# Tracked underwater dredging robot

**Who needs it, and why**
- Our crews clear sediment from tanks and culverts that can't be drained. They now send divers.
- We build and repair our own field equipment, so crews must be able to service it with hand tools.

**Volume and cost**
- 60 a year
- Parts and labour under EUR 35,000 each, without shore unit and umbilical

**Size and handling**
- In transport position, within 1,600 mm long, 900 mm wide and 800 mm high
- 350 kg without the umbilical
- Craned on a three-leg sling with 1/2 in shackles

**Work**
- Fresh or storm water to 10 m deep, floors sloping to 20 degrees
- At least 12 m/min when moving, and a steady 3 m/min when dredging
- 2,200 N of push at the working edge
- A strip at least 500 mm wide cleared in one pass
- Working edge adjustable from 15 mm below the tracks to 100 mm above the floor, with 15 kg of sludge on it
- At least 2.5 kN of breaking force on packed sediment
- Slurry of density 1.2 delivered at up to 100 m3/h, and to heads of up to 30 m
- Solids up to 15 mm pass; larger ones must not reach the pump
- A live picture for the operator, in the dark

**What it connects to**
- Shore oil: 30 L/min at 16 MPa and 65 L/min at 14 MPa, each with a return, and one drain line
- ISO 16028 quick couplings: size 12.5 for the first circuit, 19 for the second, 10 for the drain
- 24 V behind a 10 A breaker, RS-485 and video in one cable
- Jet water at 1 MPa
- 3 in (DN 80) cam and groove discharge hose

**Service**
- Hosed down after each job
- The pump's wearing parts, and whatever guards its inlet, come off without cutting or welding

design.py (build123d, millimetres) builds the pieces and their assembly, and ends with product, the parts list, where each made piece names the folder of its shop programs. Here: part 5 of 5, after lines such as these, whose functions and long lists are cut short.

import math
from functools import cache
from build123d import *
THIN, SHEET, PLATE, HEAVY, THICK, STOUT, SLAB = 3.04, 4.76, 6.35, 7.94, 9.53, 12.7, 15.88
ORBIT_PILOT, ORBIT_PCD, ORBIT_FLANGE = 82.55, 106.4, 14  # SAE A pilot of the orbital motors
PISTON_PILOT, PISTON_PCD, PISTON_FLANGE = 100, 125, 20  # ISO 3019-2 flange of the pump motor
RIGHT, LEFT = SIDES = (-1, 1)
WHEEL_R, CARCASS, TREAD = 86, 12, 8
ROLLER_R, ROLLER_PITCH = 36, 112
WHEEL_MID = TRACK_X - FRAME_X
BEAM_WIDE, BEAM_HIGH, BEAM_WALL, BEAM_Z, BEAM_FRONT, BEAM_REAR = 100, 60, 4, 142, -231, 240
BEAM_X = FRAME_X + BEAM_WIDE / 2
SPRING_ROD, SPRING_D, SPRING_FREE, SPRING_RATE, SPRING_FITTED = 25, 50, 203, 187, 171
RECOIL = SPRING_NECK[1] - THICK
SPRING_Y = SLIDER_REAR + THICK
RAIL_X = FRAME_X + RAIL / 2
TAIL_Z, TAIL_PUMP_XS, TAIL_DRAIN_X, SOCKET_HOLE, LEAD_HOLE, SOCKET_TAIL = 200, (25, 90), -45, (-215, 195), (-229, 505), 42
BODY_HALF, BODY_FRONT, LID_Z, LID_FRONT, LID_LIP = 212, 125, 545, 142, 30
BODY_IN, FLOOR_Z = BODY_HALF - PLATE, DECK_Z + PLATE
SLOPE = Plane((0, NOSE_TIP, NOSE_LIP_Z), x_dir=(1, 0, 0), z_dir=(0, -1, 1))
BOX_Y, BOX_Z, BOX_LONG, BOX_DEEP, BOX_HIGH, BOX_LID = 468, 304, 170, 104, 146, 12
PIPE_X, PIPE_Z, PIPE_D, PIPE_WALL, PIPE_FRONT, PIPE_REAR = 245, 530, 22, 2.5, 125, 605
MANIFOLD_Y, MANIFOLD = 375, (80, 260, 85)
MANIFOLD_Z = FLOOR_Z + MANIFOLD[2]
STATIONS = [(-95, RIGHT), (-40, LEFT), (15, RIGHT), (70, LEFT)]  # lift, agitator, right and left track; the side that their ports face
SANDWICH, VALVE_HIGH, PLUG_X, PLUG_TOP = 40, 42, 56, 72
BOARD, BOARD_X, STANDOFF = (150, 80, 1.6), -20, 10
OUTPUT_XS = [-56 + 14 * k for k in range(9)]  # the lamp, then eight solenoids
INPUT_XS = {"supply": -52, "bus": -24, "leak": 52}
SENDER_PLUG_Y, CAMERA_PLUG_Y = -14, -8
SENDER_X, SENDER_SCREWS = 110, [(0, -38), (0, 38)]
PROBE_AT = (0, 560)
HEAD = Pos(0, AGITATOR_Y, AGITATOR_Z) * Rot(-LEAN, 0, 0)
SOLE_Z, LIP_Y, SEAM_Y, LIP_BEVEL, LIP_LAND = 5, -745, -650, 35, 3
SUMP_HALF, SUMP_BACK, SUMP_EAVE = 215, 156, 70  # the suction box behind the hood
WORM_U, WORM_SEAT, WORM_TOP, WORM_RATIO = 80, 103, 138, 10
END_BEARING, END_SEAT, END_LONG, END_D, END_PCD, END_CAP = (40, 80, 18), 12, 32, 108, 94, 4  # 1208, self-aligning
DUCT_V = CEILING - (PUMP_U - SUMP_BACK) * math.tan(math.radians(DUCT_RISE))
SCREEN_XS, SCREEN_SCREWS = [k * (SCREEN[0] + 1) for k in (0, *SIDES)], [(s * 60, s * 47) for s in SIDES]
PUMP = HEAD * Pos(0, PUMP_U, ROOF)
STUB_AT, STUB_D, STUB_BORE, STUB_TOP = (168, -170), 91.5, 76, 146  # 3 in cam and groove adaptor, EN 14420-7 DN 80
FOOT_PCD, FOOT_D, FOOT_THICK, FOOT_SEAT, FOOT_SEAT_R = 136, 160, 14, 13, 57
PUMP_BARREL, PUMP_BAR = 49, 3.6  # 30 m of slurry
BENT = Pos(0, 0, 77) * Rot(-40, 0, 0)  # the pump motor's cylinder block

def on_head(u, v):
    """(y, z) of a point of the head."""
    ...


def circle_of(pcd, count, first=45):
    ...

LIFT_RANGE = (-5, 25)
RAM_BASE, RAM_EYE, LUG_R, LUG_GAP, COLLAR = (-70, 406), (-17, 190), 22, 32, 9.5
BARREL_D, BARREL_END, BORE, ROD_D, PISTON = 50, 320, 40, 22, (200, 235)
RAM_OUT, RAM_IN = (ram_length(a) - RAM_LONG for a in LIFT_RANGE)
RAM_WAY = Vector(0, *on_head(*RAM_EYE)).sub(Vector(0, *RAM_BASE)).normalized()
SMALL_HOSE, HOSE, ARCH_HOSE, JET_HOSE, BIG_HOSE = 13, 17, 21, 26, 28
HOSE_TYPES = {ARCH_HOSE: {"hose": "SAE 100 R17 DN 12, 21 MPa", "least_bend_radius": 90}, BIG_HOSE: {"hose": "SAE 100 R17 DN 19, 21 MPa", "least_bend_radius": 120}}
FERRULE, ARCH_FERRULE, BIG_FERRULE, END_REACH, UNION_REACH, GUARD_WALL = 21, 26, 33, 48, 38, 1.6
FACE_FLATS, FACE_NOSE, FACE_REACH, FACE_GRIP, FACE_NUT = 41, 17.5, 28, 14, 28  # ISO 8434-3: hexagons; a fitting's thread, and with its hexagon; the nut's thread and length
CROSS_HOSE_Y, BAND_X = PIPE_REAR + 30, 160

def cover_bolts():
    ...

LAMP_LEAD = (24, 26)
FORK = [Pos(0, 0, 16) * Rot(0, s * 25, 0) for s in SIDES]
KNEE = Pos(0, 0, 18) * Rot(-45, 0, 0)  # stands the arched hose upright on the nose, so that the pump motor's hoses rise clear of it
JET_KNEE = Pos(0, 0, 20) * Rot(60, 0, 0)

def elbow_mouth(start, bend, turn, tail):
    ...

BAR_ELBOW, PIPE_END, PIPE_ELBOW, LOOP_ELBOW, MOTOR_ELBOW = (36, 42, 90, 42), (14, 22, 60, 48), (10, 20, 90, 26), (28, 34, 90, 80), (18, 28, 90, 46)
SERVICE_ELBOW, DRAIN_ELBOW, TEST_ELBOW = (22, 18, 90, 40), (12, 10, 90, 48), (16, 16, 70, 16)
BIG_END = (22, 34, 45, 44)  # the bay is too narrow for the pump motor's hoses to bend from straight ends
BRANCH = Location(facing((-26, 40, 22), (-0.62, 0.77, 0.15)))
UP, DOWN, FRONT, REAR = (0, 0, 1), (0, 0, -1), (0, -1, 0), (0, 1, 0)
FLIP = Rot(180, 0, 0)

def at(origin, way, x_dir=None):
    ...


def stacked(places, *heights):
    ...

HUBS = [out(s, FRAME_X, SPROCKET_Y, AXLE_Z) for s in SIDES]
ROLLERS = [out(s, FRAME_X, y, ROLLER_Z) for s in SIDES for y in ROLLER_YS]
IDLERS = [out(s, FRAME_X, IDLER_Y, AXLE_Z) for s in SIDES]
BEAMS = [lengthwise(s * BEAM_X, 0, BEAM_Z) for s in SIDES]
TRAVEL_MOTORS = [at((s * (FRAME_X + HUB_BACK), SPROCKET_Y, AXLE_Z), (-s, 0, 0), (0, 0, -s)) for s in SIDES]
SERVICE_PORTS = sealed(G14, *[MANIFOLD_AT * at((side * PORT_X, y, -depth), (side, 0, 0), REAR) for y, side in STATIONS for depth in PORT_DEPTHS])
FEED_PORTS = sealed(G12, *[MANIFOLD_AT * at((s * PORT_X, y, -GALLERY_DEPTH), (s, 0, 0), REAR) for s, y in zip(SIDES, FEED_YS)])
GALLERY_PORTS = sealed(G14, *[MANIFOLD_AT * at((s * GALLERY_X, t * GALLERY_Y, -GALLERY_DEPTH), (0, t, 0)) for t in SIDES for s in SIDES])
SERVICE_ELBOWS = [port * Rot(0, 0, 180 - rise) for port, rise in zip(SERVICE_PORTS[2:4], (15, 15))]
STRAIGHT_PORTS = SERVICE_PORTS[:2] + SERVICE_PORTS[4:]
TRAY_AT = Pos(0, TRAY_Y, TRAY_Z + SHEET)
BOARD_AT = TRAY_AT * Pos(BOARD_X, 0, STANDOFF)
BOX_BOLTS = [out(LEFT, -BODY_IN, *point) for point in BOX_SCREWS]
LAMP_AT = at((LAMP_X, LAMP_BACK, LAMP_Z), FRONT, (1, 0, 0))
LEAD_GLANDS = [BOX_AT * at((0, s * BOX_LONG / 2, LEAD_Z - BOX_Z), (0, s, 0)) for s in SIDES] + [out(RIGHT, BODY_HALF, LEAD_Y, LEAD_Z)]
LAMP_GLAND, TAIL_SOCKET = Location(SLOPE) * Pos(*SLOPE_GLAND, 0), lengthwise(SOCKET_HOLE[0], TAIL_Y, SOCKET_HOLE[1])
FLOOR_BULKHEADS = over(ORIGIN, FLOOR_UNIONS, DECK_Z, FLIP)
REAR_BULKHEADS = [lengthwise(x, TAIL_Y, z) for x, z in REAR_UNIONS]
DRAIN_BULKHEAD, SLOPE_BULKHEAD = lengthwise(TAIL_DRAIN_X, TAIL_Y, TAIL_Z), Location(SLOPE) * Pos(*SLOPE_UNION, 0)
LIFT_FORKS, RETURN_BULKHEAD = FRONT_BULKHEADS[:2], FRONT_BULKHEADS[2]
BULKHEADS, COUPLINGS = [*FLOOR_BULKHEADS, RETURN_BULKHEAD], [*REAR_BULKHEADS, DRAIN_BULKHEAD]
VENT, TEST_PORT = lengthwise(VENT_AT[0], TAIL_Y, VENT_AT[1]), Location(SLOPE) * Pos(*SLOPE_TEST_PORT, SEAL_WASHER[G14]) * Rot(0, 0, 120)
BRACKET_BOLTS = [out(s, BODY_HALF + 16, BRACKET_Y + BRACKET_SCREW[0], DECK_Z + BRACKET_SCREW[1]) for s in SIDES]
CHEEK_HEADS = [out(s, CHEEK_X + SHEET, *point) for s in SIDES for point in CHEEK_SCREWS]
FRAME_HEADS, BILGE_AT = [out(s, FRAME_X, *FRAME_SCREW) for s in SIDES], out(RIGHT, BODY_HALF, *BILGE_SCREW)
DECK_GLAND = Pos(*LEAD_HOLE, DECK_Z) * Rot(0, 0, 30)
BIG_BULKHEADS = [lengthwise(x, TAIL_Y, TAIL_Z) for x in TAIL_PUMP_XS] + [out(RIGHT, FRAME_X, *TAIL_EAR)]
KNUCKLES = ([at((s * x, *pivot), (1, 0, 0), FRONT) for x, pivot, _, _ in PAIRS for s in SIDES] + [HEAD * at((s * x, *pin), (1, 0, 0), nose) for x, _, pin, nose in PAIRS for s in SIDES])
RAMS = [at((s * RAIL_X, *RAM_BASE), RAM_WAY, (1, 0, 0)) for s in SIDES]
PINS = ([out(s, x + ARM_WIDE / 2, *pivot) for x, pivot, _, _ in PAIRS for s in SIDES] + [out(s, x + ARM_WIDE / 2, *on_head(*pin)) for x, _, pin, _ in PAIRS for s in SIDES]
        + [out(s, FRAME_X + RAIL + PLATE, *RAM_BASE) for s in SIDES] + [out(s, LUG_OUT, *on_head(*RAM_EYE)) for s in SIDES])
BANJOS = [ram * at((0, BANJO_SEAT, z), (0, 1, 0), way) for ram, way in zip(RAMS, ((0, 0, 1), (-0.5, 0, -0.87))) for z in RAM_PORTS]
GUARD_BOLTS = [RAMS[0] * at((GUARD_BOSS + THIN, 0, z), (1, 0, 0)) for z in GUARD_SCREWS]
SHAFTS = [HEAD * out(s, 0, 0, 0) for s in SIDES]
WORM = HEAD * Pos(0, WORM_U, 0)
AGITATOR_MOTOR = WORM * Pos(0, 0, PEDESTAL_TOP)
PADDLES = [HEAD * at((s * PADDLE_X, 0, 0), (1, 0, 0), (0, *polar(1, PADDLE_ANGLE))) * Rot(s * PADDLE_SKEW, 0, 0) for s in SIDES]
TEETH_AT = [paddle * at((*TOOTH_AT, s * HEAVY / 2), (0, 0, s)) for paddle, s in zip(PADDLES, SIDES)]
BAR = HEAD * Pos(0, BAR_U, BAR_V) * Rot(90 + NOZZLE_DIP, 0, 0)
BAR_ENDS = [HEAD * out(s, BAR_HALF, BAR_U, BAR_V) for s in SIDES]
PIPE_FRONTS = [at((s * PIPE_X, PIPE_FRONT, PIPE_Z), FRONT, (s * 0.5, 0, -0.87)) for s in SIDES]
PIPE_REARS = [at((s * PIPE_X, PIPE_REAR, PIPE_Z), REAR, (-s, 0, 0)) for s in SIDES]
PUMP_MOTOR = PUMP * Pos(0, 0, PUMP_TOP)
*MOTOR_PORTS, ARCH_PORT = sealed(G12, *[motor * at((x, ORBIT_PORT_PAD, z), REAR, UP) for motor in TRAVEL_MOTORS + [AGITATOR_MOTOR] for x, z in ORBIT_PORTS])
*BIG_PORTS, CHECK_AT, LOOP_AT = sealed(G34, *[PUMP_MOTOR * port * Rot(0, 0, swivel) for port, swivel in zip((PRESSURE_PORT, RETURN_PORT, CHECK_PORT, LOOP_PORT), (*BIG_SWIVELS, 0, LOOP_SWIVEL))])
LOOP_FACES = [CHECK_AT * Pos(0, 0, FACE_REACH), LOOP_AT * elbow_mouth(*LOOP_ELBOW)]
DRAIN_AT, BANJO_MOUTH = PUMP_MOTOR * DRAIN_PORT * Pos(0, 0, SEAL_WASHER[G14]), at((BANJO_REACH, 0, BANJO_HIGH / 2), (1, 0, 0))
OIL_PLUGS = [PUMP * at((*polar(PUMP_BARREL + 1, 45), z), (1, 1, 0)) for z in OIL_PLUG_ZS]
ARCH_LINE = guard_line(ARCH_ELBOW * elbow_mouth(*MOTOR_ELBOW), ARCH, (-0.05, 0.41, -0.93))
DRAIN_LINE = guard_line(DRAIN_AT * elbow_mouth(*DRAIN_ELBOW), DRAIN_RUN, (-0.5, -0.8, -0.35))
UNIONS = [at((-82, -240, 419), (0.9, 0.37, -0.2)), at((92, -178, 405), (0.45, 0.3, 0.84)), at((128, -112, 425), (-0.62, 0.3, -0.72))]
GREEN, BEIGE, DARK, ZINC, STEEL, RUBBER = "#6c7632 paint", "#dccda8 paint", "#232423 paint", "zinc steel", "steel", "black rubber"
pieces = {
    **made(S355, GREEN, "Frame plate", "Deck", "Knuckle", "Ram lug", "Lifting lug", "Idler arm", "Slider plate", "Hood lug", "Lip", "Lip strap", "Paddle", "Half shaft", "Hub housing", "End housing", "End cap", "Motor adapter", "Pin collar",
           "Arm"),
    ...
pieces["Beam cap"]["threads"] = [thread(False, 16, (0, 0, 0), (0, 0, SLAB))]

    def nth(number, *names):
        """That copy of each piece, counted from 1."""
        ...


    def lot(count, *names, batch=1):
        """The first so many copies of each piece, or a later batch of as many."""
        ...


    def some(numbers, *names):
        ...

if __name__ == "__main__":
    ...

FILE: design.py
    def wheel_ends(k):
        """Inner ring, outer ring and seal at each end of the k-th wheel, the frame's end first; wheels 11 and 12 are the idlers."""
        small, large = ((f"{kind} bearing inner", f"{kind} bearing outer", f"{kind} seal") for kind in ("Wheel", "Idler"))
        return (nth(2 * k - 1, *small), nth(2 * k, *small)) if k <= 10 else (nth(k - 10, *large), nth(k + 10, *small))

    def pressed_in(k):
        return [name for end in wheel_ends(k) for name in end[1:]]

    HANDS = [(1, "right", RIGHT), (2, "left", LEFT)]
    ARM_NAMES = ["Beige arm-1", *lot(3, "Arm")]
    ARM_BODIES = ["right arm", "left arm", "right lower arm", "left lower arm"]
    PIN_SET = ("Pivot pin", "Grease nipple", "Pin washer", "Pin nut")
    HOOD = (lot(2, "Hood side", "Hood wing", "Sump side", "Sump lid", "Hanger", "Pedestal side", "Bar bracket") + nth(1, "Roof", "Hood floor", "Lip", "Lip strap", "Pedestal", "Motor ring", "Duct", "Screen frame")
            + lot(4, "Hood lug") + lot(4, "Knuckle", "Bush", batch=2))
    bodies = {
        "chassis": lot(2, "Frame plate"),
        "head": HOOD + some((11, 12), *PIN_SET) + lot(3, "Hose union") + lot(8, "End screw", "End nut") + lot(len(cover_bolts()), "Cover bolt") + ["Motor hose end-5", "Port seal-18"]
        + some((5, 8), "Motor port seal") + lot(4, "Large port seal") + lot(2, "Large hose end", "Loop sleeve", "Loop nut") + nth(1, "Loop stud", "Loop tube")
        + lot(2, "Pin collar", "Wrap guard", "End housing", "End seal", "End bearing outer", "End ring", "End cap", "Shaft seal seat", "Pump bearing outer", "Oil plug", "Adapter ring", "Relief cartridge",
              "Bar clamp", "Bar saddle", "Bar elbow", "Nozzle boss", "Nozzle", "End nipple") + lot(3, "Screen") + lot(6, "Screen bolt", "Lip bolt")
        + lot(4, "Gearbox shim", "Gearbox bolt", "Agitator motor bolt", "Volute bolt", "Wear plate bolt", "Wear plate nut", "Pump housing bolt", "Pump housing nut",
              "Pump motor bolt", "Bar clamp screw")
        + nth(1, "Gearbox", "Agitator motor", "Volute", "Wear plate", "Volute gasket", "Volute cover", "Discharge stub", "Pump housing", "Seal plate", "Cover ring", "Seal plate ring",
              "Bore circlip", "Motor adapter", "Pump motor", "Loop elbow", "Motor elbow", "Drain elbow", "Arch guard", "Drain guard", "Guard tie", "Nozzle bar"),
        "agitator": ["Gearbox output-1", *lot(2, "Half shaft", "Shaft journal", "Paddle", "Paddle rod", "Paddle tooth", "Tooth nut", "End bearing inner")],
        "worm": nth(1, "Gearbox worm", "Agitator coupling", "Agitator motor shaft"),
        "impeller": nth(1, "Pump shaft", "Pump lock nut", "Seal washer", "Shaft circlip", "Impeller key", "Coupling key", "Impeller shim", "Impeller", "Impeller washer", "Impeller nut", "Pump coupling",
                        "Pump motor shaft") + lot(2, "Shaft seal rotor", "Pump bearing inner", "Coupling hub", "Coupling screw"),
        **{body: [name, *some((k, k + 4), *PIN_SET)] for k, (body, name) in enumerate(zip(ARM_BODIES, ARM_NAMES), 1)},
        **{f"roller {k}": nth(k, "Roller") + pressed_in(k) for k in range(1, 11)},
    }
    for k, hand, s in HANDS:
        bodies |= {
            f"{hand} sprocket": nth(k, "Sprocket", "Sprocket shaft", "Hub end cover", "Hub cap", "Hub spacer", "Hub lock nut", "Travel motor shaft") + lot(2, "Hub bearing cone", batch=k)
            + lot(6, "Sprocket bolt", batch=k),
            f"{hand} slider": nth(k, "Slider", "Slider cap", "Slider plate", "Idler arm", "Idler axle") + nth(10 + k, "Axle nut", "Axle washer", "Axle bolt seal", "Axle bolt")
            + [end[0] for end in wheel_ends(10 + k)],
            f"{hand} idler": nth(k, "Idler") + pressed_in(10 + k),
            f"{hand} barrel": nth(k, "Cylinder barrel") + lot(2, "Port seal", "Banjo", "Banjo bolt", batch=k) + ["Cylinder guard-1", *lot(2, "Guard bolt")] * (s == RIGHT),
            f"{hand} rod": nth(k, "Cylinder rod"),
        }

    # ------------------------------------------------------------ joins: MAG welds, the body's as seal welds; hangers and knuckles are welded on a jig
    # Screws without a lock nut get medium threadlocker, and oil plugs, nozzles, glands and the volute's bolts get thread sealant; neither is listed as a join
    def joined(how, first, *others):
        return [[first, other, how] for other in others]

    joins = [
        *joined("weld", "Deck-1", *lot(2, "Frame plate", "Body bracket", "Bracket gusset"), "Tail plate-1"),
        *joined("weld", "Cross tube-1", *lot(2, "Link stub")),
        *joined("weld", "Belly plate-1", "Cross tube-1", *lot(2, "Frame plate")),
        *joined("weld", "Tub-1", *nth(1, "Rear wall", "Front wall", "Nose", "Lid flange", "Right cheek", "Left cheek"), *lot(2, "Tray ledge"), *lot(3, "Screw pad"), *lot(4, "Blind boss", batch=3)),
        *joined("weld", "Nose-1", "Front wall-1", "Lid flange-1"),
        *joined("weld", "Rear wall-1", "Lid flange-1", "Tail lug-1"),
        *joined("weld", "Roof-1", *lot(2, "Hood side", "Hood wing", "Hanger", "Pedestal side"), *lot(4, "Hood lug"), *nth(1, "Pedestal", "Hood floor", "Duct"), *some((5, 6), "Knuckle")),
        *joined("weld", "Hood floor-1", *lot(2, "Hood side", "Sump side"), *nth(1, "Lip strap", "Duct", "Screen frame"), *some((7, 8), "Knuckle")),
        *joined("weld", "Pedestal-1", "Motor ring-1"),
        *joined("weld", "Volute cover-1", "Discharge stub-1", *lot(4, "Pump housing bolt")),
        *joined("weld", "Wear plate-1", *lot(4, "Wear plate bolt")),
        *joined("weld", "Nozzle bar-1", *lot(2, "Nozzle boss")),
        *joined("crimp", "Nozzle bar-1", *lot(2, "Bar elbow")),  # here and on the side pipes a union nut bites a cutting ring into the tube
        *joined("solder", "Loop tube-1", *lot(2, "Loop sleeve")),  # silver-brazed by torch, with the nuts slid back
        *joined("clamp", "Arch guard-1", "Motor elbow-1"),
        *joined("clamp", "Drain guard-1", "Drain elbow-1"),
        *joined("tie", "Guard tie-1", "Drain guard-1"),
        *joined("glue", "Tub-1", "Leak probe-1"),
        *joined("press", "Pump shaft-1", *lot(2, "Pump bearing inner", "Shaft seal rotor")),
        *joined("press", "Pump shaft-1", "Impeller key-1", "Coupling key-1"),  # a light push into seats of their own width; the hubs keep them there
        *joined("press", "Pump housing-1", *lot(2, "Pump bearing outer"), "Shaft seal seat-2"),
        *joined("press", "Seal plate-1", "Shaft seal seat-1"),
        *joined("snap", "Pump housing-1", "Bore circlip-1"),
        *joined("snap", "Pump shaft-1", "Shaft circlip-1"),
        *[[f"Knuckle-{k}", f"Bush-{k}", "press"] for k in range(1, 9)],
        *[[f"Pivot pin-{k}", lug, "press"] for k, lug in enumerate(2 * ARM_NAMES + lot(2, "Ram lug", "Hood lug"), 1)],
        *[[wheel, race, "press"] for k, wheel in enumerate(lot(10, "Roller") + lot(2, "Idler"), 1) for race in pressed_in(k)],
    ]
    for k, hand, s in HANDS:
        joins += [
            *joined("weld", f"Frame plate-{k}", *lot(2, "Cross tube"), *nth(k, "Rail", "Track beam", "Lifting lug"), "Tail plate-1"),
            *joined("weld", f"Body bracket-{k}", f"Bracket gusset-{k}"),
            *joined("weld", f"Rail-{k}", *nth(k, "Knuckle", "Ram lug")),
            *joined("weld", f"Link stub-{k}", f"Knuckle-{k + 2}"),
            *joined("weld", f"Track beam-{k}", f"Beam cap-{k}", *lot(4, "Blind boss", batch=k)),
            *joined("weld", f"Slider-{k}", *nth(k, "Slider cap", "Slider plate")),
            *joined("weld", f"Slider plate-{k}", f"Idler arm-{k}"),
            *joined("weld", f"Hood side-{k}", f"Hood wing-{k}", "Lip strap-1"),
            *joined("weld", f"Sump side-{k}", *nth(k, "Hood wing", "Sump lid"), "Screen frame-1"),
            *joined("weld", f"Pedestal side-{k}", "Pedestal-1", f"Bar bracket-{k}"),
            *joined("weld", f"Knuckle-{k + 4}", *some((k, k + 2), "Hood lug")),
            *joined("weld", f"Paddle-{k}", *nth(k, "Half shaft", "Paddle rod")),
            *joined("press", f"Hub housing-{k}", *lot(2, "Hub bearing cup", batch=k), f"Hub seal-{k}"),
            *joined("press", f"Sprocket shaft-{k}", *lot(2, "Hub bearing cone", batch=k), f"Hub end cover-{k}"),
            *joined("press", f"End housing-{k}", *nth(k, "End seal", "End bearing outer")),
            *joined("press", f"Shaft journal-{k}", *nth(k, "Half shaft", "End bearing inner")),
            *joined("clamp", f"Side pipe-{k}", f"Pipe clamp-{k}"),
            *joined("crimp", f"Side pipe-{k}", f"Pipe hose end-{k}", "Pipe tee-1" if s == RIGHT else "Pipe elbow-1"),
        ]

    # ------------------------------------------------------------ motion: tracks run forward and the head rises for positive values
    def axis_of(place):
        return (place * Pos(0, 0, 1)).position - place.position

    def hinge(name, on, moves, place, axis=(1, 0, 0), **more):
        return {"name": name, "type": "hinge", "on": on, "moves": moves, "at": list(place.position), "axis": list(axis), **more}

    LEAN_UP, LEAN_REAR = axis_of(HEAD), axis_of(HEAD * Rot(-90, 0, 0))
    joints = [
        hinge("lift", "chassis", "right arm", KNUCKLES[0], (-1, 0, 0), range=list(LIFT_RANGE)),
        hinge("head", "right arm", "head", KNUCKLES[4], range=list(LIFT_RANGE)),
        *[hinge(ARM_BODIES[k], "chassis", ARM_BODIES[k], KNUCKLES[k], (-1, 0, 0), range=list(LIFT_RANGE)) for k in (1, 2, 3)],
        hinge("agitator", "head", "agitator", HEAD),
        hinge("worm", "head", "worm", WORM, LEAN_UP),
        hinge("pump", "head", "impeller", PUMP, -LEAN_UP),
    ]
    loops = [{"between": [ARM_BODIES[k], "head"], "at": list(KNUCKLES[k + 4].position), "axis": [1, 0, 0]} for k in (1, 2, 3)]
    couples = [{"follows": "worm", "drive": "agitator", "ratio": WORM_RATIO, "between": ["Gearbox worm-1", "Gearbox output-1"], "unit": True}]
    stops, springs = [], []
    for k, hand, s in HANDS:
        rollers = range(5 * k - 4, 5 * k + 1)
        joints += [
            hinge(f"{hand} track", "chassis", f"{hand} sprocket", HUBS[k - 1] * Pos(0, 0, WHEEL_MID)),
            {"name": f"{hand} recoil", "type": "slide", "on": "chassis", "moves": f"{hand} slider", "at": list(BEAMS[k - 1].position), "axis": list(REAR), "range": [0, RECOIL]},
            hinge(f"{hand} idler", f"{hand} slider", f"{hand} idler", IDLERS[k - 1] * Pos(0, 0, WHEEL_MID)),
            *[hinge(f"roller {n}", "chassis", f"roller {n}", ROLLERS[n - 1] * Pos(0, 0, WHEEL_MID)) for n in rollers],
            hinge(f"{hand} barrel", "chassis", f"{hand} barrel", RAMS[k - 1], (-1, 0, 0), range=[-4, 16]),
            {"name": f"{hand} rod", "type": "slide", "on": f"{hand} barrel", "moves": f"{hand} rod", "at": list((RAMS[k - 1] * Pos(0, 0, BARREL_END)).position), "axis": list(RAM_WAY), "range": [RAM_IN, RAM_OUT]},
        ]
        loops += [{"between": [f"{hand} rod", "head"], "at": [s * RAIL_X, *on_head(*RAM_EYE)], "axis": [1, 0, 0]}]
        couples += [{"follows": follower, "drive": f"{hand} track", "ratio": WHEEL_R / r, "between": [wheel, f"Sprocket-{k}"], "belt": f"Track-{k}"}
                    for follower, wheel, r in [(f"{hand} idler", f"Idler-{k}", WHEEL_R)] + [(f"roller {n}", f"Roller-{n}", ROLLER_R) for n in rollers]]
        stops += [{"joint": f"{hand} recoil", "at": 0, "between": nth(k, "Slider cap", "Spring washer")}, {"joint": f"{hand} recoil", "at": RECOIL, "between": nth(k, "Slider cap", "Spring seat")},
                  *[{"joint": f"{hand} rod", "at": end, "between": nth(k, "Cylinder rod", "Cylinder barrel")} for end in (RAM_IN, RAM_OUT)]]
        springs += [{"copy": f"Recoil spring-{k}", "from": ["chassis", [s * BEAM_X, SPRING_Y + SPRING_FITTED, BEAM_Z]], "to": [f"{hand} slider", [s * BEAM_X, SPRING_Y, BEAM_Z]]}]

    drives = [
        *[{"joint": f"{hand} track", "by": nth(k, "Travel motor", "Travel motor shaft"), "rated": 270, "peak": 400, "speed": 156, "brake": False} for k, hand, _ in HANDS],  # 200 cc at 10 and 15 MPa
        {"joint": "lift", "by": nth(1, "Cylinder barrel", "Cylinder rod"), "rated": 1000, "peak": 1400, "speed": 8, "brake": True},
        {"joint": "agitator", "by": nth(1, "Agitator motor", "Agitator motor shaft"), "rated": 300, "peak": 340, "speed": 360, "brake": False},  # 25 cc at 12 MPa through 10:1
        {"joint": "pump", "by": nth(1, "Pump motor", "Pump motor shaft"), "rated": 55, "peak": 66, "speed": 13200, "brake": False},  # 28 cc at 14 MPa
    ]

    # ------------------------------------------------------------ order of assembly
    def put(names, way, travel, **more):
        return {"put": [names] if isinstance(names, str) else names, "from": list(way), "travel": travel, **more}

    def group(name, first, *steps, way, travel, **more):
        """What is built aside, and the step that brings it in."""
        return [{"group": name, "steps": [{"put": [first] if isinstance(first, str) else first}, *steps]}, put("@" + name, way, travel, **more)]

    def sides(steps):
        """The steps that a function gives for the right side and for the left, from (number, outward, inward)."""
        return [step for k, _, s in HANDS for step in steps(k, Vector(s, 0, 0), Vector(-s, 0, 0))]

    def wheel_steps(k, wheel, outward):
        (*inner, inner_seal), (*outer, outer_seal) = wheel_ends(k)
        return [*group(f"wheel {k}", wheel, put(inner, -outward, 30), *[put(f"Bearing spacer-{k}", outward, 90)] * (k <= 10), put(outer, outward, 30),
                       put(inner_seal, -outward, 15), put(outer_seal, outward, 15), way=outward, travel=130),
                put(f"Axle washer-{k}", outward, 20), put(f"Axle bolt seal-{k}", outward, 10), put(f"Axle bolt-{k}", outward, 30)]

    def pin_steps(k):
        outward = axis_of(PINS[k - 1])
        return [put(f"Pivot pin-{k}", outward, 85), *[put(f"Pin collar-{k - 10}", -outward, 40)] * (k > 10), put(f"Pin washer-{k}", -outward, 30), put(f"Pin nut-{k}", -outward, 26),
                put(f"Grease nipple-{k}", outward, 10)]

    def each(name, places, travel, first=1, flip=1):
        """One step for each copy, along its own axis."""
        return [put(f"{name}-{k}", axis_of(place) * flip, travel) for k, place in enumerate(places, first)]

    def sidestep(names, place, points, lift, aside=40, then=Vector()):
        """Screws of a circle that come in from the side, under an overhang."""
        ways = [(place * Pos(*point, 0)).position - place.position for point in points]
        return [{"put": [name], "path": [list(move) for move in (axis_of(place) * lift, way.normalized() * aside, then) if move.length]} for name, way in zip(names, ways)]

    def by_hatch(name, place, lift):
        """What is fitted to the inside of the body comes down through the hatch."""
        there = (place * Pos(0, 0, lift)).position
        middle = Vector(0, MANIFOLD_Y, max(there.Z, FLOOR_Z + 60))
        return {"put": [name], "path": [list(axis_of(place) * lift), list(middle - there), [0, 0, LID_Z + 30 - middle.Z]]}

    def bulkhead_steps(name, place, nut_name, inside=True):
        seat = place * Pos(0, 0, -SHEET) * FLIP
        return [put(name, axis_of(place), 55), by_hatch(nut_name, seat, 48) if inside else put(nut_name, axis_of(seat), 48)]

    X = Vector(1, 0, 0)
    chassis_steps = [
        {"put": ["Frame plate-1"]}, put(lot(2, "Cross tube"), X, 20), put("Frame plate-2", X, 20), put("Deck-1", UP, 250), put("Tail plate-1", REAR, 90), put("Belly plate-1", FRONT, 420),
        put(lot(2, "Lifting lug", "Body bracket"), UP, 30), put(lot(2, "Bracket gusset"), UP, 30),
        put(lot(2, "Link stub"), FRONT, 30), put(some((3, 4), "Knuckle"), FRONT, 30),
        *sides(lambda k, outward, inward: [put(f"Track beam-{k}", outward, 20), put(f"Beam cap-{k}", REAR, 20), put(lot(4, "Blind boss", batch=k), outward, 20), put(f"Rail-{k}", outward, 20),
                                           put(f"Knuckle-{k}", FRONT, 30), put(f"Ram lug-{k}", outward, 20)]),
        put(lot(4, "Bush"), X, 42), *each("Frame screw", FRAME_HEADS, 12),
    ]

    def track_steps(k, outward, inward):
        cones, cups = lot(2, "Hub bearing cone", batch=k), lot(2, "Hub bearing cup", batch=k)
        rollers = range(5 * k - 4, 5 * k + 1)
        return [
            *group(f"hub {k}", f"Hub housing-{k}", put([cones[1], cups[1]], outward, 40), put(f"Hub seal-{k}", outward, 20), way=inward, travel=100),
            put(lot(4, "Hub bolt", batch=k), outward, 30), put(f"Sprocket shaft-{k}", outward, 100), put(f"Hub spacer-{k}", inward, 75), put([cones[0], cups[0]], inward, 50),
            put(f"Hub lock nut-{k}", inward, 35), put(f"Hub end cover-{k}", outward, 15),
            put(f"Sprocket-{k}", outward, 50), put(f"Hub cap-{k}", outward, 20), put(lot(6, "Sprocket bolt", batch=k), outward, 30),
            *group(f"travel motor {k}", nth(k, "Travel motor", "Travel motor shaft"), put(f"Hub ring-{k}", outward, 55), way=inward, travel=55),
            *sidestep(lot(4, "Travel motor screw", batch=k), TRAVEL_MOTORS[k - 1], circle_of(ORBIT_PCD, 4), 32),
            put(lot(2, "Motor port seal", batch=k), FRONT, 10), put(lot(2, "Motor hose end", batch=k), FRONT, 20),
            put(some(rollers, "Axle"), outward, 30), put(some(rollers, "Axle nut"), inward, 20), *[step for n in rollers for step in wheel_steps(n, f"Roller-{n}", outward)],
            *group(f"slider {k}", f"Slider-{k}", put(f"Slider cap-{k}", REAR, 20), put(f"Slider plate-{k}", FRONT, 20), put(f"Idler arm-{k}", FRONT, 20), put(f"Idler axle-{k}", outward, 40),
                   put(f"Axle nut-{10 + k}", inward, 20), put(f"Recoil spring-{k}", REAR, 20), put(f"Spring seat-{k}", REAR, 260), put(f"Spring washer-{k}", FRONT, 300), put(f"Spring nut-{k}", FRONT, 300),
                   way=FRONT, travel=500),
            *wheel_steps(10 + k, f"Idler-{k}", outward),
            {"put": [f"Track-{k}"], "in_place": "wound"},  # levered on, with the slider 27 back against its beam
            put(f"Adjuster-{k}", REAR, 80), put(f"Adjuster nut-{k}", REAR, 30),
            put(f"Side plate-{k}", outward, 30), put(lot(4, "Side plate bolt", batch=k), outward, 20),
        ]

    IN_BODY = dict(enumerate(zip([*lot(5, "Bulkhead union"), *nth(1, "Umbilical coupling", "Return coupling", "Drain coupling"), *lot(2, "Bulkhead fork"), "Bulkhead reducer-1", "Vent valve-1"],
                                 [*BULKHEADS, *COUPLINGS, *LIFT_FORKS, SLOPE_BULKHEAD, VENT]), 1))
    drain_union = IN_BODY.pop(8)

    body_steps = [
        put("Lead gland-4", UP, 20),
        *[step for k, (name, place) in enumerate(zip(nth(1, "Large return coupling", "Large bulkhead union", "Jet water union"), BIG_BULKHEADS), 1)
          for step in bulkhead_steps(name, place, f"Large bulkhead nut-{k}", False)],
        *group("body", "Tub-1", put(lot(4, "Blind boss", batch=3), UP, 30), put("Rear wall-1", REAR, 20), put("Front wall-1", FRONT, 120), put(lot(2, "Tray ledge") + lot(3, "Screw pad"), UP, 100),
               put("Lid flange-1", UP, 30), put("Nose-1", UP, 130), put("Right cheek-1", -X, 20), put("Left cheek-1", X, 20), put("Tail lug-1", REAR, 20), *each("Cheek screw", CHEEK_HEADS, 12),
               put("Bilge washer-1", -X, 10), put("Bilge screw-1", -X, 12),
               put("Side box-1", -X, 20), *[by_hatch(name, place, 20) for k, place in enumerate(BOX_BOLTS, 1) for name in nth(k, "Box washer", "Box bolt")],
               by_hatch("Leak probe-1", Pos(*PROBE_AT, FLOOR_Z), 20),
               *[step for k, (name, place) in reversed(IN_BODY.items()) for step in bulkhead_steps(name, place, f"Bulkhead nut-{k}")],
               *each("Lead gland", LEAD_GLANDS, 15), put("Port seal-17", SLOPE.z_dir, 10), put(["Lamp gland-1", "Test elbow-1"], SLOPE.z_dir, 15),
               *group("manifold", "Manifold-1", *each("Port seal", GALLERY_PORTS + SERVICE_PORTS, 10, 5), *each("Motor port seal", FEED_PORTS, 10, 6),
                      *each("Gallery plug", GALLERY_PORTS, 15), *each("Service hose end", STRAIGHT_PORTS, 15),
                      *each("Service elbow", SERVICE_ELBOWS, 15), *each("Motor hose end", FEED_PORTS, 15, 6), put(["Relief valve-1", *lot(3, "Counterbalance valve")], UP, 20),
                      put(["Lift valve-1", "Agitator valve-1", *lot(2, "Proportional valve")], UP, 20), put(lot(16, "Valve screw"), UP, 95), way=UP, travel=300),
               put(some((17, 18), "Sealing washer"), DOWN, 10), put(lot(2, "Manifold bolt"), DOWN, 20),
               *group("tray", "Tray-1", put(lot(6, "Standoff"), UP, 10), put("Driver board-1", UP, 10), put(lot(6, "Board screw"), UP, 10), put("Video sender-1", UP, 10), put(lot(2, "Sender screw"), UP, 10),
                      way=UP, travel=90),
               put(lot(4, "Tray screw"), UP, 15), way=UP, travel=250),
        *each("Bracket screw", BRACKET_BOLTS, 18),
        {"put": lot(4, "Body bolt"), "path": [[0, 0, -110], [0, 45, 0], [0, 0, -150]]}, *bulkhead_steps(*drain_union, "Bulkhead nut-8", False),
        put("Umbilical socket-1", REAR, 50), put("Socket nut-1", FRONT, 42),
    ]
    hood_steps = [
        put("Hood floor-1", -LEAN_UP, 30), put("Screen frame-1", -LEAN_REAR, 300), put(lot(2, "Hanger"), -LEAN_REAR, 200), put("Duct-1", LEAN_REAR - LEAN_UP, 40), put(some((7, 8), "Knuckle"), LEAN_REAR, 30),
        put(lot(2, "Hood wing"), -LEAN_REAR, 200), put("Lip strap-1", UP, 30), put(lot(4, "Hood lug"), LEAN_UP, 30), put(some((5, 6), "Knuckle"), LEAN_UP, 50),
        *group("pedestal", "Pedestal-1", put("Motor ring-1", -LEAN_UP, 100), way=LEAN_UP, travel=30),
        *sides(lambda k, outward, inward: [put(f"Sump side-{k}", LEAN_REAR, 100), put(f"Sump lid-{k}", LEAN_REAR, 100), put(f"Hood side-{k}", outward, 20), put(f"Pedestal side-{k}", outward, 20),
                                           put(f"Bar bracket-{k}", outward, 20)]),
        put(lot(4, "Bush", batch=2), X, 42), put("Lip-1", FRONT, 100), put(lot(6, "Lip bolt"), UP, 20),
    ]

    def screen_steps(k, side, slide=0):
        """A panel goes in over the half shaft and down behind it; the middle one then slides along the frame."""
        ways = {f"Screen-{k}": [X * side * slide, LEAN_REAR * -64, X * side * 40, LEAN_UP * 86, LEAN_REAR * -160]}
        for name, (x, _) in zip(lot(2, "Screen bolt", batch=k), SCREEN_SCREWS):
            x += SCREEN_XS[k - 1]
            ways[name] = [LEAN_REAR * -20, X * (math.copysign(SCREEN_XS[-1] + SCREEN_SCREWS[-1][0], x) - x), LEAN_REAR * -280]
        return [{"put": [name], "path": [list(move) for move in moves if move.length]} for name, moves in ways.items()]

    agitator_steps = [
        *sides(lambda k, outward, inward: [put(f"Wrap guard-{k}", inward, 20), {"group": f"half shaft {k}", "steps": [
            {"put": [f"Half shaft-{k}"]}, put(f"Paddle-{k}", axis_of(PADDLES[k - 1] * Rot(0, 90, 0)), 30), put(f"Paddle rod-{k}", outward, 20), put(f"Tooth nut-{k}", axis_of(TEETH_AT[k - 1]), 20),
            put(f"Paddle tooth-{k}", axis_of(TEETH_AT[k - 1]), 30)]}, {"put": [f"@half shaft {k}"], "path": [list(inward * 50), list(LEAN_REAR * -200)]}]),
        put(nth(1, "Gearbox", "Gearbox output", "Gearbox worm"), -LEAN_REAR, 240,
            aside={name: [s * 48, 0, 0] for k, _, s in HANDS for name in nth(k, "Half shaft", "Paddle", "Paddle rod", "Paddle tooth", "Tooth nut")}),
        *sides(lambda k, outward, inward: [
            {"put": lot(2, "Gearbox shim", batch=k), "path": [list(LEAN_UP * -34), list(LEAN_REAR * -200)]}, put(lot(2, "Gearbox bolt", batch=k), outward, 27), put(f"Shaft journal-{k}", outward, 45),
            *group(f"end {k}", f"End housing-{k}", put(f"End seal-{k}", inward, 20), put(f"End nipple-{k}", LEAN_REAR, 20), way=outward, travel=40),
            put(nth(k, "End bearing inner", "End bearing outer"), outward, 25), put(f"End ring-{k}", outward, 15), put(f"End cap-{k}", outward, 15),
            put(lot(4, "End screw", batch=k), outward, 65), *sidestep(lot(4, "End nut", batch=k), SHAFTS[k - 1], circle_of(END_PCD, 4), -17, 10, LEAN_REAR * -200)]),
        put("Agitator coupling-1", LEAN_UP, 160), put(nth(1, "Agitator motor", "Agitator motor shaft"), LEAN_UP, 60), *sidestep(lot(4, "Agitator motor bolt"), AGITATOR_MOTOR, circle_of(ORBIT_PCD, 4), 37),
        *screen_steps(1, LEFT, SCREEN_XS[-1]), *screen_steps(2, RIGHT), *screen_steps(3, LEFT),
    ]
    pump_steps = [
        put("Volute-1", LEAN_UP, 30), put(lot(4, "Volute bolt"), -LEAN_UP, 20),
        *group("wear plate", "Wear plate-1", put(lot(4, "Wear plate bolt"), -LEAN_UP, 10), way=LEAN_UP, travel=100), put(lot(4, "Wear plate nut"), -LEAN_UP, 15), put("Volute gasket-1", LEAN_UP, 20),
        *group("pump", "Pump housing-1", put("Shaft seal seat-2", -LEAN_UP, 50), *each("Oil plug", OIL_PLUGS[:1], 15),
               *group("pump shaft", "Pump shaft-1", *[put(nth(k, "Pump bearing inner", "Pump bearing outer"), LEAN_UP, 95) for k in (1, 2)], put("Pump lock nut-1", LEAN_UP, 50),
                      put("Coupling key-1", X, 10), way=LEAN_UP, travel=270),
               put("Bore circlip-1", LEAN_UP, 90), put("Shaft seal rotor-2", -LEAN_UP, 125), put("Seal washer-1", -LEAN_UP, 105), put("Shaft circlip-1", -LEAN_UP, 105),
               *group("seal plate", "Seal plate-1", put("Shaft seal seat-1", -LEAN_UP, 20), put("Cover ring-1", -LEAN_UP, 10), put("Seal plate ring-1", LEAN_UP, 10), way=-LEAN_UP, travel=100),
               *group("cover", "Volute cover-1", put(["Discharge stub-1", *lot(4, "Pump housing bolt")], LEAN_UP, 20), way=-LEAN_UP, travel=160),
               *sidestep(lot(4, "Pump housing nut"), PUMP, circle_of(FOOT_PCD, 4, 0), 16),
               put("Shaft seal rotor-1", -LEAN_UP, 85), put("Impeller shim-1", -LEAN_UP, 65), put("Impeller key-1", X, 10), put("Impeller-1", -LEAN_UP, 75), put("Impeller washer-1", -LEAN_UP, 35),
               put("Impeller nut-1", -LEAN_UP, 30), way=LEAN_UP, travel=90),
        put(lot(len(cover_bolts()), "Cover bolt"), LEAN_UP, 33),
        *group("pump hub", "Coupling hub-1", put("Coupling screw-1", X, 12), way=LEAN_UP, travel=85), *each("Oil plug", OIL_PLUGS[1:], 15, 2),  # the set screw is tightened before this plug goes in
        put("Pump coupling-1", LEAN_UP, 85), *group("adapter", "Motor adapter-1", put("Adapter ring-1", -LEAN_UP, 15), way=LEAN_UP, travel=20), put("Adapter ring-2", LEAN_UP, 15),
        *group("pump motor", nth(1, "Pump motor", "Pump motor shaft"), put("Coupling hub-2", -LEAN_UP, 35), put("Coupling screw-2", X, 12), way=LEAN_UP, travel=55),
        *sidestep(lot(4, "Pump motor bolt"), PUMP_MOTOR, circle_of(PISTON_PCD, 4), 52),
        put(some((5, 8), "Motor port seal"), LEAN_REAR, 10), put("Motor elbow-1", LEAN_REAR, 15), put("Motor hose end-5", LEAN_REAR, 15),
        *each("Large port seal", [*BIG_PORTS, CHECK_AT, LOOP_AT], 10), *each("Large hose end", BIG_PORTS, 18), put("Loop stud-1", axis_of(CHECK_AT), 18),
        *group("loop", "Loop tube-1", *each("Loop nut", LOOP_FACES, 20, flip=-1), *each("Loop sleeve", LOOP_FACES, 35, flip=-1), way=axis_of(CHECK_AT), travel=20,
               turn={"at": list(CHECK_AT.position), "axis": list(axis_of(CHECK_AT)), "angle": -30}),  # it goes on its stud swung outward, clear of the pump's flange
        put("Loop elbow-1", axis_of(LOOP_AT), 45, aside={"Loop nut-2": list(axis_of(LOOP_FACES[1]) * (FACE_GRIP + 1))}),  # its flat face slides in over the sleeve
        put("Port seal-18", axis_of(DRAIN_AT), 10), put("Drain elbow-1", axis_of(DRAIN_AT), 15), put(lot(2, "Relief cartridge"), axis_of(PUMP_MOTOR * BENT), 20),
    ]
    order = [
        *chassis_steps, *sides(track_steps), *body_steps,
        *group("head", "Roof-1", *hood_steps, *agitator_steps, *pump_steps, put(ARM_NAMES[2:], REAR, 60), *pin_steps(7), *pin_steps(8), way=FRONT, travel=700),
        *pin_steps(3), *pin_steps(4), put(ARM_NAMES[:2], UP, 60), *[step for k in (1, 2, 5, 6) for step in pin_steps(k)],
        *[put(nth(k, "Cylinder barrel", "Cylinder rod"), UP, 80) for k in (1, 2)], *[step for k in (9, 10, 11, 12) for step in pin_steps(k)],
        put("Cylinder guard-1", axis_of(BANJOS[0]), 90), *each("Guard bolt", GUARD_BOLTS, 15),
        put(lot(4, "Port seal"), axis_of(BANJOS[0]), 20), put(lot(4, "Banjo"), axis_of(BANJOS[0]), 20), put(lot(4, "Banjo bolt"), axis_of(BANJOS[0]), 40),
        put(lot(2, "Bar saddle"), LEAN_UP, 40),
        *group("nozzle bar", "Nozzle bar-1", put(lot(2, "Nozzle boss"), axis_of(BAR), 20), put(lot(2, "Nozzle"), axis_of(BAR), 15), *each("Bar elbow", BAR_ENDS, 20), way=LEAN_UP, travel=40),
        put(lot(2, "Bar clamp"), LEAN_UP, 40), put(lot(4, "Bar clamp screw"), -LEAN_UP, 47),
        *group("lamp", nth(1, "Lamp", "Lamp face", "Lamp lights"), put("Lamp bracket-1", REAR, 20), put(lot(2, "Lamp bolt"), REAR, 15), way=UP, travel=100), put(lot(2, "Bracket bolt"), -X, 25),
        put("Lid gasket-1", UP, 20), put("Lid-1", UP, 40), put(lot(16, "Sealing washer"), UP, 10), put(lot(16, "Lid screw"), UP, 20),
        put("Side box lid-1", UP, 20), put(lot(4, "Box lid screw"), UP, 20),
        *sides(lambda k, outward, inward: [*group(f"pipe {k}", f"Side pipe-{k}", put(f"Pipe clamp-{k}", FRONT, 240), put(f"Pipe hose end-{k}", FRONT, 20), put(("Pipe tee-1", "Pipe elbow-1")[k - 1], REAR, 20),
                                                  way=outward, travel=100), put(lot(2, "Pipe clamp screw", batch=k), outward, 70)]),
        put("Hose union-1", -X + Vector(UP), 150), put(some((2, 3), "Hose union"), UP, 300), put(lot(2, "Hose band"), UP, 40),
        {"put": nth(1, "Arch guard", "Drain guard"), "in_place": "wound"}, {"put": ["Guard tie-1"], "in_place": "tied"},
    ]


    # ------------------------------------------------------------ hoses and cables
    def leaving(place, reach=END_REACH):
        """The mouth of a fitting, this far along its axis; a negative reach gives its inner end."""
        return place * Pos(0, 0, reach) * (FLIP if reach < 0 else Rot())

    def entering(place, reach=END_REACH):
        return leaving(place, reach) * FLIP

    def along(line, count):
        return [at(line @ (k / count), line % (k / count)) for k in range(count + 1)]

    def through(union):
        return stacked([union], -UNION_REACH, 0, UNION_REACH)

    def run(d, *stations):
        """A name sets the body of what follows; a place gives its direction, and a bare point takes it from its neighbours."""
        rows = []
        for station in stations:
            if isinstance(station, str):
                body = station
            else:
                rows.append((body, station.position, axis_of(station)) if isinstance(station, Location) else (body, Vector(station), None))
        ways = [way or ((point - rows[k - 1][1]).normalized() + (rows[k + 1][1] - point).normalized()).normalized() for k, (_, point, way) in enumerate(rows)]
        return {"d": d, **HOSE_TYPES.get(d, {}), "finish": RUBBER, "through": [[body, list(point), list(way)] for (body, point, _), way in zip(rows, ways)]}

    def terminal(x, edge):
        """A wire's way out of the board's front (-1) or rear (1) edge."""
        return BOARD_AT * at((x, edge * (BOARD[1] / 2 - 3), BOARD[2] + 4), (0, edge, 0))

    def solenoid_lead(k):
        """From the board's k-th output to a valve's plug; each pair of outputs serves one valve."""
        x, y = SIDES[k % 2] * PLUG_X, MANIFOLD_Y + STATIONS[k // 2][0]
        start, top = terminal(OUTPUT_XS[k + 1], -1), MANIFOLD_Z + SANDWICH + PLUG_TOP
        middle = ((start.position.X + x) / 2, min((start.position.Y + y) / 2, y + 70, 432), start.position.Z + (5 * (3 - k // 2) if k < 6 else -8 - 6 * (k % 2)))
        return run(4, "chassis", start, middle, at((x, y, top), DOWN))

    BAR_MOUTHS, PIPE_MOUTHS, CROSS_MOUTHS = ([place * elbow_mouth(*shape) for place in places] for places, shape in ((BAR_ENDS, BAR_ELBOW), (PIPE_FRONTS, PIPE_END), (PIPE_REARS, PIPE_ELBOW)))
    RAM_MOUTHS = [banjo * BANJO_MOUTH for banjo in BANJOS]
    SENDER_AT, WALL_GLAND = TRAY_AT * Pos(SENDER_X, 0, 14), LEAD_GLANDS[2]
    # The shore's stop button drops one safety relay: it stops both oil pumps and the jet pump, vents both oil lines to the tank, and cuts the 24 V
    # Oil from the shore's power pack, by the umbilical (left out), on quick couplings; its strain rope is shackled to the left tail ear:
    #   16 MPa, 30 L/min, vented by the stop: rear wall couplings, manifold, and from its valves the two travel motors, the lift cylinders and the agitator motor
    #   14 MPa, 65 L/min, vented by the stop: tail plate couplings to the pump motor and back, which then runs down on its loop; its case drain has a third line
    #   each of the five lines fits one coupling only: the valves' are of size 12.5 and the pump's of 19, pressure on a nipple and return on a coupler; the drain's nipple is of size 10
    #   the 13 and 17 hoses in and under the body are SAE 100 R17, good for bends of R 50 and R 65; those on the head are DN 6 in a sleeve, good for R 50
    #   the pump motor's two hoses lie in a bight over the belly plate, which the rising head takes up; they and the arch keep the radii of HOSE_TYPES over the whole lift
    # Jet water, 1 MPa, ended by the stop: right ear, side pipes, nozzle bar
    # 24 V, 5.8 A at most, from the shore's 20 A supply behind a 10 A breaker, cut by the stop: tail socket, side box, wall gland, driver board (fuse 7.5 A)
    #   controller and bus, 5 V, 50 mA: a step-down module that bears 72 V, behind a surge diode that clamps at 42 V
    #   eight solenoids of 1.25 A, four at a time: a 2 A fuse, a self-protected low-side switch and a two-core lead each
    #   LED ring, 0.5 A: a 1 A fuse, the ninth switch, and two cores of the lamp lead that touch neither camera nor case
    #   camera, 0.12 A: an unswitched plug behind a 0.5 A fuse, and two more cores; its video goes by the sender and a pair of the main lead
    #   video sender, 0.1 A: an unswitched plug behind a 0.5 A fuse, and a two-core lead
    #   leak probe: the board's input; commands: RS-485 pair of the main lead. The robot has no encoders, and its valves brake it
    cables = [
        run(JET_HOSE, "chassis", PIPE_REARS[0] * BRANCH, (-310, 634, 388), entering(BIG_BULKHEADS[2] * JET_KNEE)),
        run(JET_HOSE, "chassis", CROSS_MOUTHS[0], *[at((s * BAND_X, CROSS_HOSE_Y, PIPE_Z), X) for s in SIDES], CROSS_MOUTHS[1] * FLIP),
        run(JET_HOSE, "chassis", PIPE_MOUTHS[0], (-338, -23, 418), (-394, -127, 347), "head", (-375, -237, 322), (-331, -348, 341), BAR_MOUTHS[0] * FLIP),
        run(JET_HOSE, "chassis", PIPE_MOUTHS[1], (327, -1, 402), (342, -111, 325), "head", (345, -239, 312), (323, -347, 338), BAR_MOUTHS[1] * FLIP),
        run(BIG_HOSE, "head", BIG_PORTS[0] * elbow_mouth(*BIG_END), (215, -1, 399), "chassis", (218, 5, 240), (189, 67, 155), (134, 181, 124), (65, 353, 176), entering(BIG_BULKHEADS[1], -END_REACH)),
        run(BIG_HOSE, "head", BIG_PORTS[1] * elbow_mouth(*BIG_END), "chassis", (205, -61, 278), (185, 10, 167), (107, 164, 124), (43, 327, 153), entering(BIG_BULKHEADS[0], -END_REACH)),
        run(HOSE, "head", *along(DRAIN_LINE, 6), (-168, -406, 268), (-202, -353, 223), (-200, -200, 215), "chassis", (-150, 0, 160), (-55, 200, 190), entering(DRAIN_BULKHEAD, -END_REACH)),
        run(ARCH_HOSE, "head", *along(ARCH_LINE, 12), "chassis", entering(SLOPE_BULKHEAD * KNEE)),
        run(HOSE, "head", leaving(MOTOR_PORTS[4]), (27, -236, 338), *through(UNIONS[1]), (135, -99, 470), "chassis", (94, 14, 355), entering(RETURN_BULKHEAD)),
        run(HOSE, "right barrel", RAM_MOUTHS[0], (-248, -273, 423), "head", (-198, -291, 425), *through(UNIONS[0]), (65, -220, 362), (105, -167, 325), "chassis", (68, -66, 320), (-73, -8, 348),
            entering(LIFT_FORKS[1] * FORK[1])),
        run(HOSE, "right barrel", RAM_MOUTHS[1], (-233, -444, 381), "head", (-161, -414, 372), (-135, -300, 352), (-125, -170, 315), "chassis", (-185, -30, 290), entering(LIFT_FORKS[0] * FORK[0])),
        run(HOSE, "left barrel", RAM_MOUTHS[2], (173, -5, 421), "chassis", (59, 12, 391), (-50, -36, 292), (-146, -51, 305), (-197, -7, 340), entering(LIFT_FORKS[1] * FORK[0])),
        run(HOSE, "left barrel", RAM_MOUTHS[3], (202, -177, 474), "head", (178, -144, 473), *through(UNIONS[2]), "chassis", (67, -5, 271), (14, 6, 240), (-97, 0, 268),
            entering(LIFT_FORKS[0] * FORK[1])),  # it hangs in a bight behind the pump, which the rising head takes up
        *[run(HOSE, "chassis", leaving(wall_union, -END_REACH), bow, entering(port)) for wall_union, bow, port in zip(REAR_BULKHEADS, ((-154, 472, 282), (162, 429, 279)), FEED_PORTS)],
        run(SMALL_HOSE, "chassis", leaving(SERVICE_PORTS[0]), (-147, 255, 334), entering(LIFT_FORKS[1], -END_REACH)),
        run(SMALL_HOSE, "chassis", leaving(SERVICE_PORTS[1]), (-148, 253, 294), entering(LIFT_FORKS[0], -END_REACH)),
        run(HOSE, "chassis", SERVICE_ELBOWS[0] * elbow_mouth(*SERVICE_ELBOW), entering(SLOPE_BULKHEAD, -END_REACH)),
        run(HOSE, "chassis", SERVICE_ELBOWS[1] * elbow_mouth(*SERVICE_ELBOW), entering(RETURN_BULKHEAD, -END_REACH)),
        run(SMALL_HOSE, "chassis", leaving(SERVICE_PORTS[4]), (-172, 347, 371), (-145, 250, 389), entering(FLOOR_BULKHEADS[0], -END_REACH)),
        run(SMALL_HOSE, "chassis", leaving(SERVICE_PORTS[5]), (-195, 362, 405), (-155, 250, 435), entering(FLOOR_BULKHEADS[1], -END_REACH)),
        run(SMALL_HOSE, "chassis", leaving(SERVICE_PORTS[6]), (189, 398, 376), (175, 280, 391), entering(FLOOR_BULKHEADS[2], -END_REACH)),
        run(SMALL_HOSE, "chassis", leaving(SERVICE_PORTS[7]), (185, 409, 341), (187, 282, 368), entering(FLOOR_BULKHEADS[3], -END_REACH)),
        *[run(SMALL_HOSE, "chassis", leaving(floor_union), entering(MOTOR_PORTS[k])) for floor_union, k in zip(FLOOR_BULKHEADS, (0, 1, 3, 2))],
        run(11, "chassis", leaving(TAIL_SOCKET, -SOCKET_TAIL), entering(DECK_GLAND, -8), leaving(DECK_GLAND, 14), (-234, 525, 292), (-267, 619, 290), (-281, 639, 328), (-275, 613, 366),
            entering(LEAD_GLANDS[1], 14), entering(LEAD_GLANDS[1], -8)),
        run(6, "chassis", at((-275, 420, BOX_Z), DOWN), (-268, 406, 284), (-244, 352, 307), at((-BODY_HALF, 338, 318), X)),  # bonds the box to the body
        run(11, "chassis", entering(LEAD_GLANDS[0], -8), leaving(LEAD_GLANDS[0], 14), (-271, 294, 367), entering(WALL_GLAND, 14), leaving(WALL_GLAND, -8)),
        run(5, "chassis", leaving(WALL_GLAND * Pos(3, 0, 0), -8), (-177, 314, 404), (-188, 538, 445), (-110, 579, 485), terminal(INPUT_XS["supply"], 1) * FLIP),
        run(4, "chassis", leaving(WALL_GLAND * Pos(-2, 2, 0), -8), (-172, 310, 416), (-180, 535, 452), (-80, 580, 475), terminal(INPUT_XS["bus"], 1) * FLIP),
        run(3, "chassis", leaving(WALL_GLAND * Pos(-2, -2, 0), -8), (-167, 289, 439), (-1, 330, 511), (110, 420, 500), SENDER_AT * at((14, -31, 0), REAR)),
        run(5, "chassis", leaving(LAMP_AT * Pos(*LAMP_LEAD, 0), -0.1), (-202, 54, 512), (-194, 40, 548), (-169, 38, 544), entering(LAMP_GLAND, 10), leaving(LAMP_GLAND, -8),
            (-155, 141, 455), (-90, 380, 490), terminal(OUTPUT_XS[0], -1) * FLIP),
        run(3, "chassis", leaving(LAMP_GLAND, -8), (-137, 145, 485), (30, 320, 505), (88, 420, 495), SENDER_AT * at((-14, -31, 0), REAR)),
        run(3, "chassis", leaving(LAMP_GLAND, -8), (-165, 150, 472), (-150, 400, 495), (-130, 480, 500), BOARD_AT * at((3 - BOARD[0] / 2, CAMERA_PLUG_Y, BOARD[2] + 4), X)),
        run(3, "chassis", *stacked([BOARD_AT * at((BOARD[0] / 2, SENDER_PLUG_Y, BOARD[2] + 4), X)], -3, SENDER_X - 28 - BOARD_X - BOARD[0] / 2)),
        run(3, "chassis", terminal(INPUT_XS["leak"], 1), (30, 575, 460), at((*PROBE_AT, FLOOR_Z + 10), DOWN)),
        *[solenoid_lead(k) for k in range(8)],
    ]
    product = {
        "name": "Tracked hydraulic dredging robot",
        "yearly": 60,
        "pieces": pieces,
        "bodies": bodies,
        "joins": joins,
        "joints": joints,
        "loops": loops,
        "couples": couples,
        "stops": stops,
        "springs": springs,
        "drives": drives,
        "rolls": {"along": list(FRONT), "wheels": [[f"{hand} track", f"Sprocket-{k}"] for k, hand, _ in HANDS]},  # the sprockets drive on the tracks, not on the floor
        "tools": [{"on": "Lip-1", "at": [0, SEAM_Y, SOLE_Z + PLATE], "payload_kg": 15}],  # a hoodful of sludge
        "digs": nth(1, "Lip", "Lip strap", "Hood floor") + lot(2, "Hood side", "Sump side") + lot(6, "Lip bolt"),
        "cables": cables,
        "order": order,
        "show": [
            {"move": {"lift": 25, "agitator": 90}, "seconds": 1.5},
            {"move": {"lift": 0, "agitator": 270, "pump": 720}, "seconds": 1.5},
            {"move": {"roll": 400, "agitator": 1080, "pump": 4320}, "seconds": 3, "steady": True},
        ],
        "spec": {
            "grams": 350000,
            "volts": 24,
            "ip": 68,
            "work": [{"drive": "right rod", "by": "fluid", "out": "lift", "travel": LIFT_RANGE[1] - LIFT_RANGE[0], "rated": 28000}],  # both cylinders' pull on one rod
            "loads": [
                {"on": "Lip-1", "newtons": 2200, "way": list(REAR)},  # the tracks' pull
                {"joint": "agitator", "newton_metres": 300},
                *[{"in": name, "bar": 160} for name in nth(1, "Manifold", "Loop tube")],
                *[{"in": name, "bar": PUMP_BAR} for name in nth(1, "Volute", "Volute cover", "Seal plate")],
                *[{"in": name, "bar": 1} for name in nth(1, "Lid", "Tub")],
            ],
            "flows": [{"of": "water", "bar": PUMP_BAR, "in": list((HEAD * Pos(0, SUMP_BACK + 10, DUCT_V + 8)).position), "out": list((PUMP * Pos(*STUB_AT, STUB_TOP - 5)).position), "bore": 15}],
        },
    }
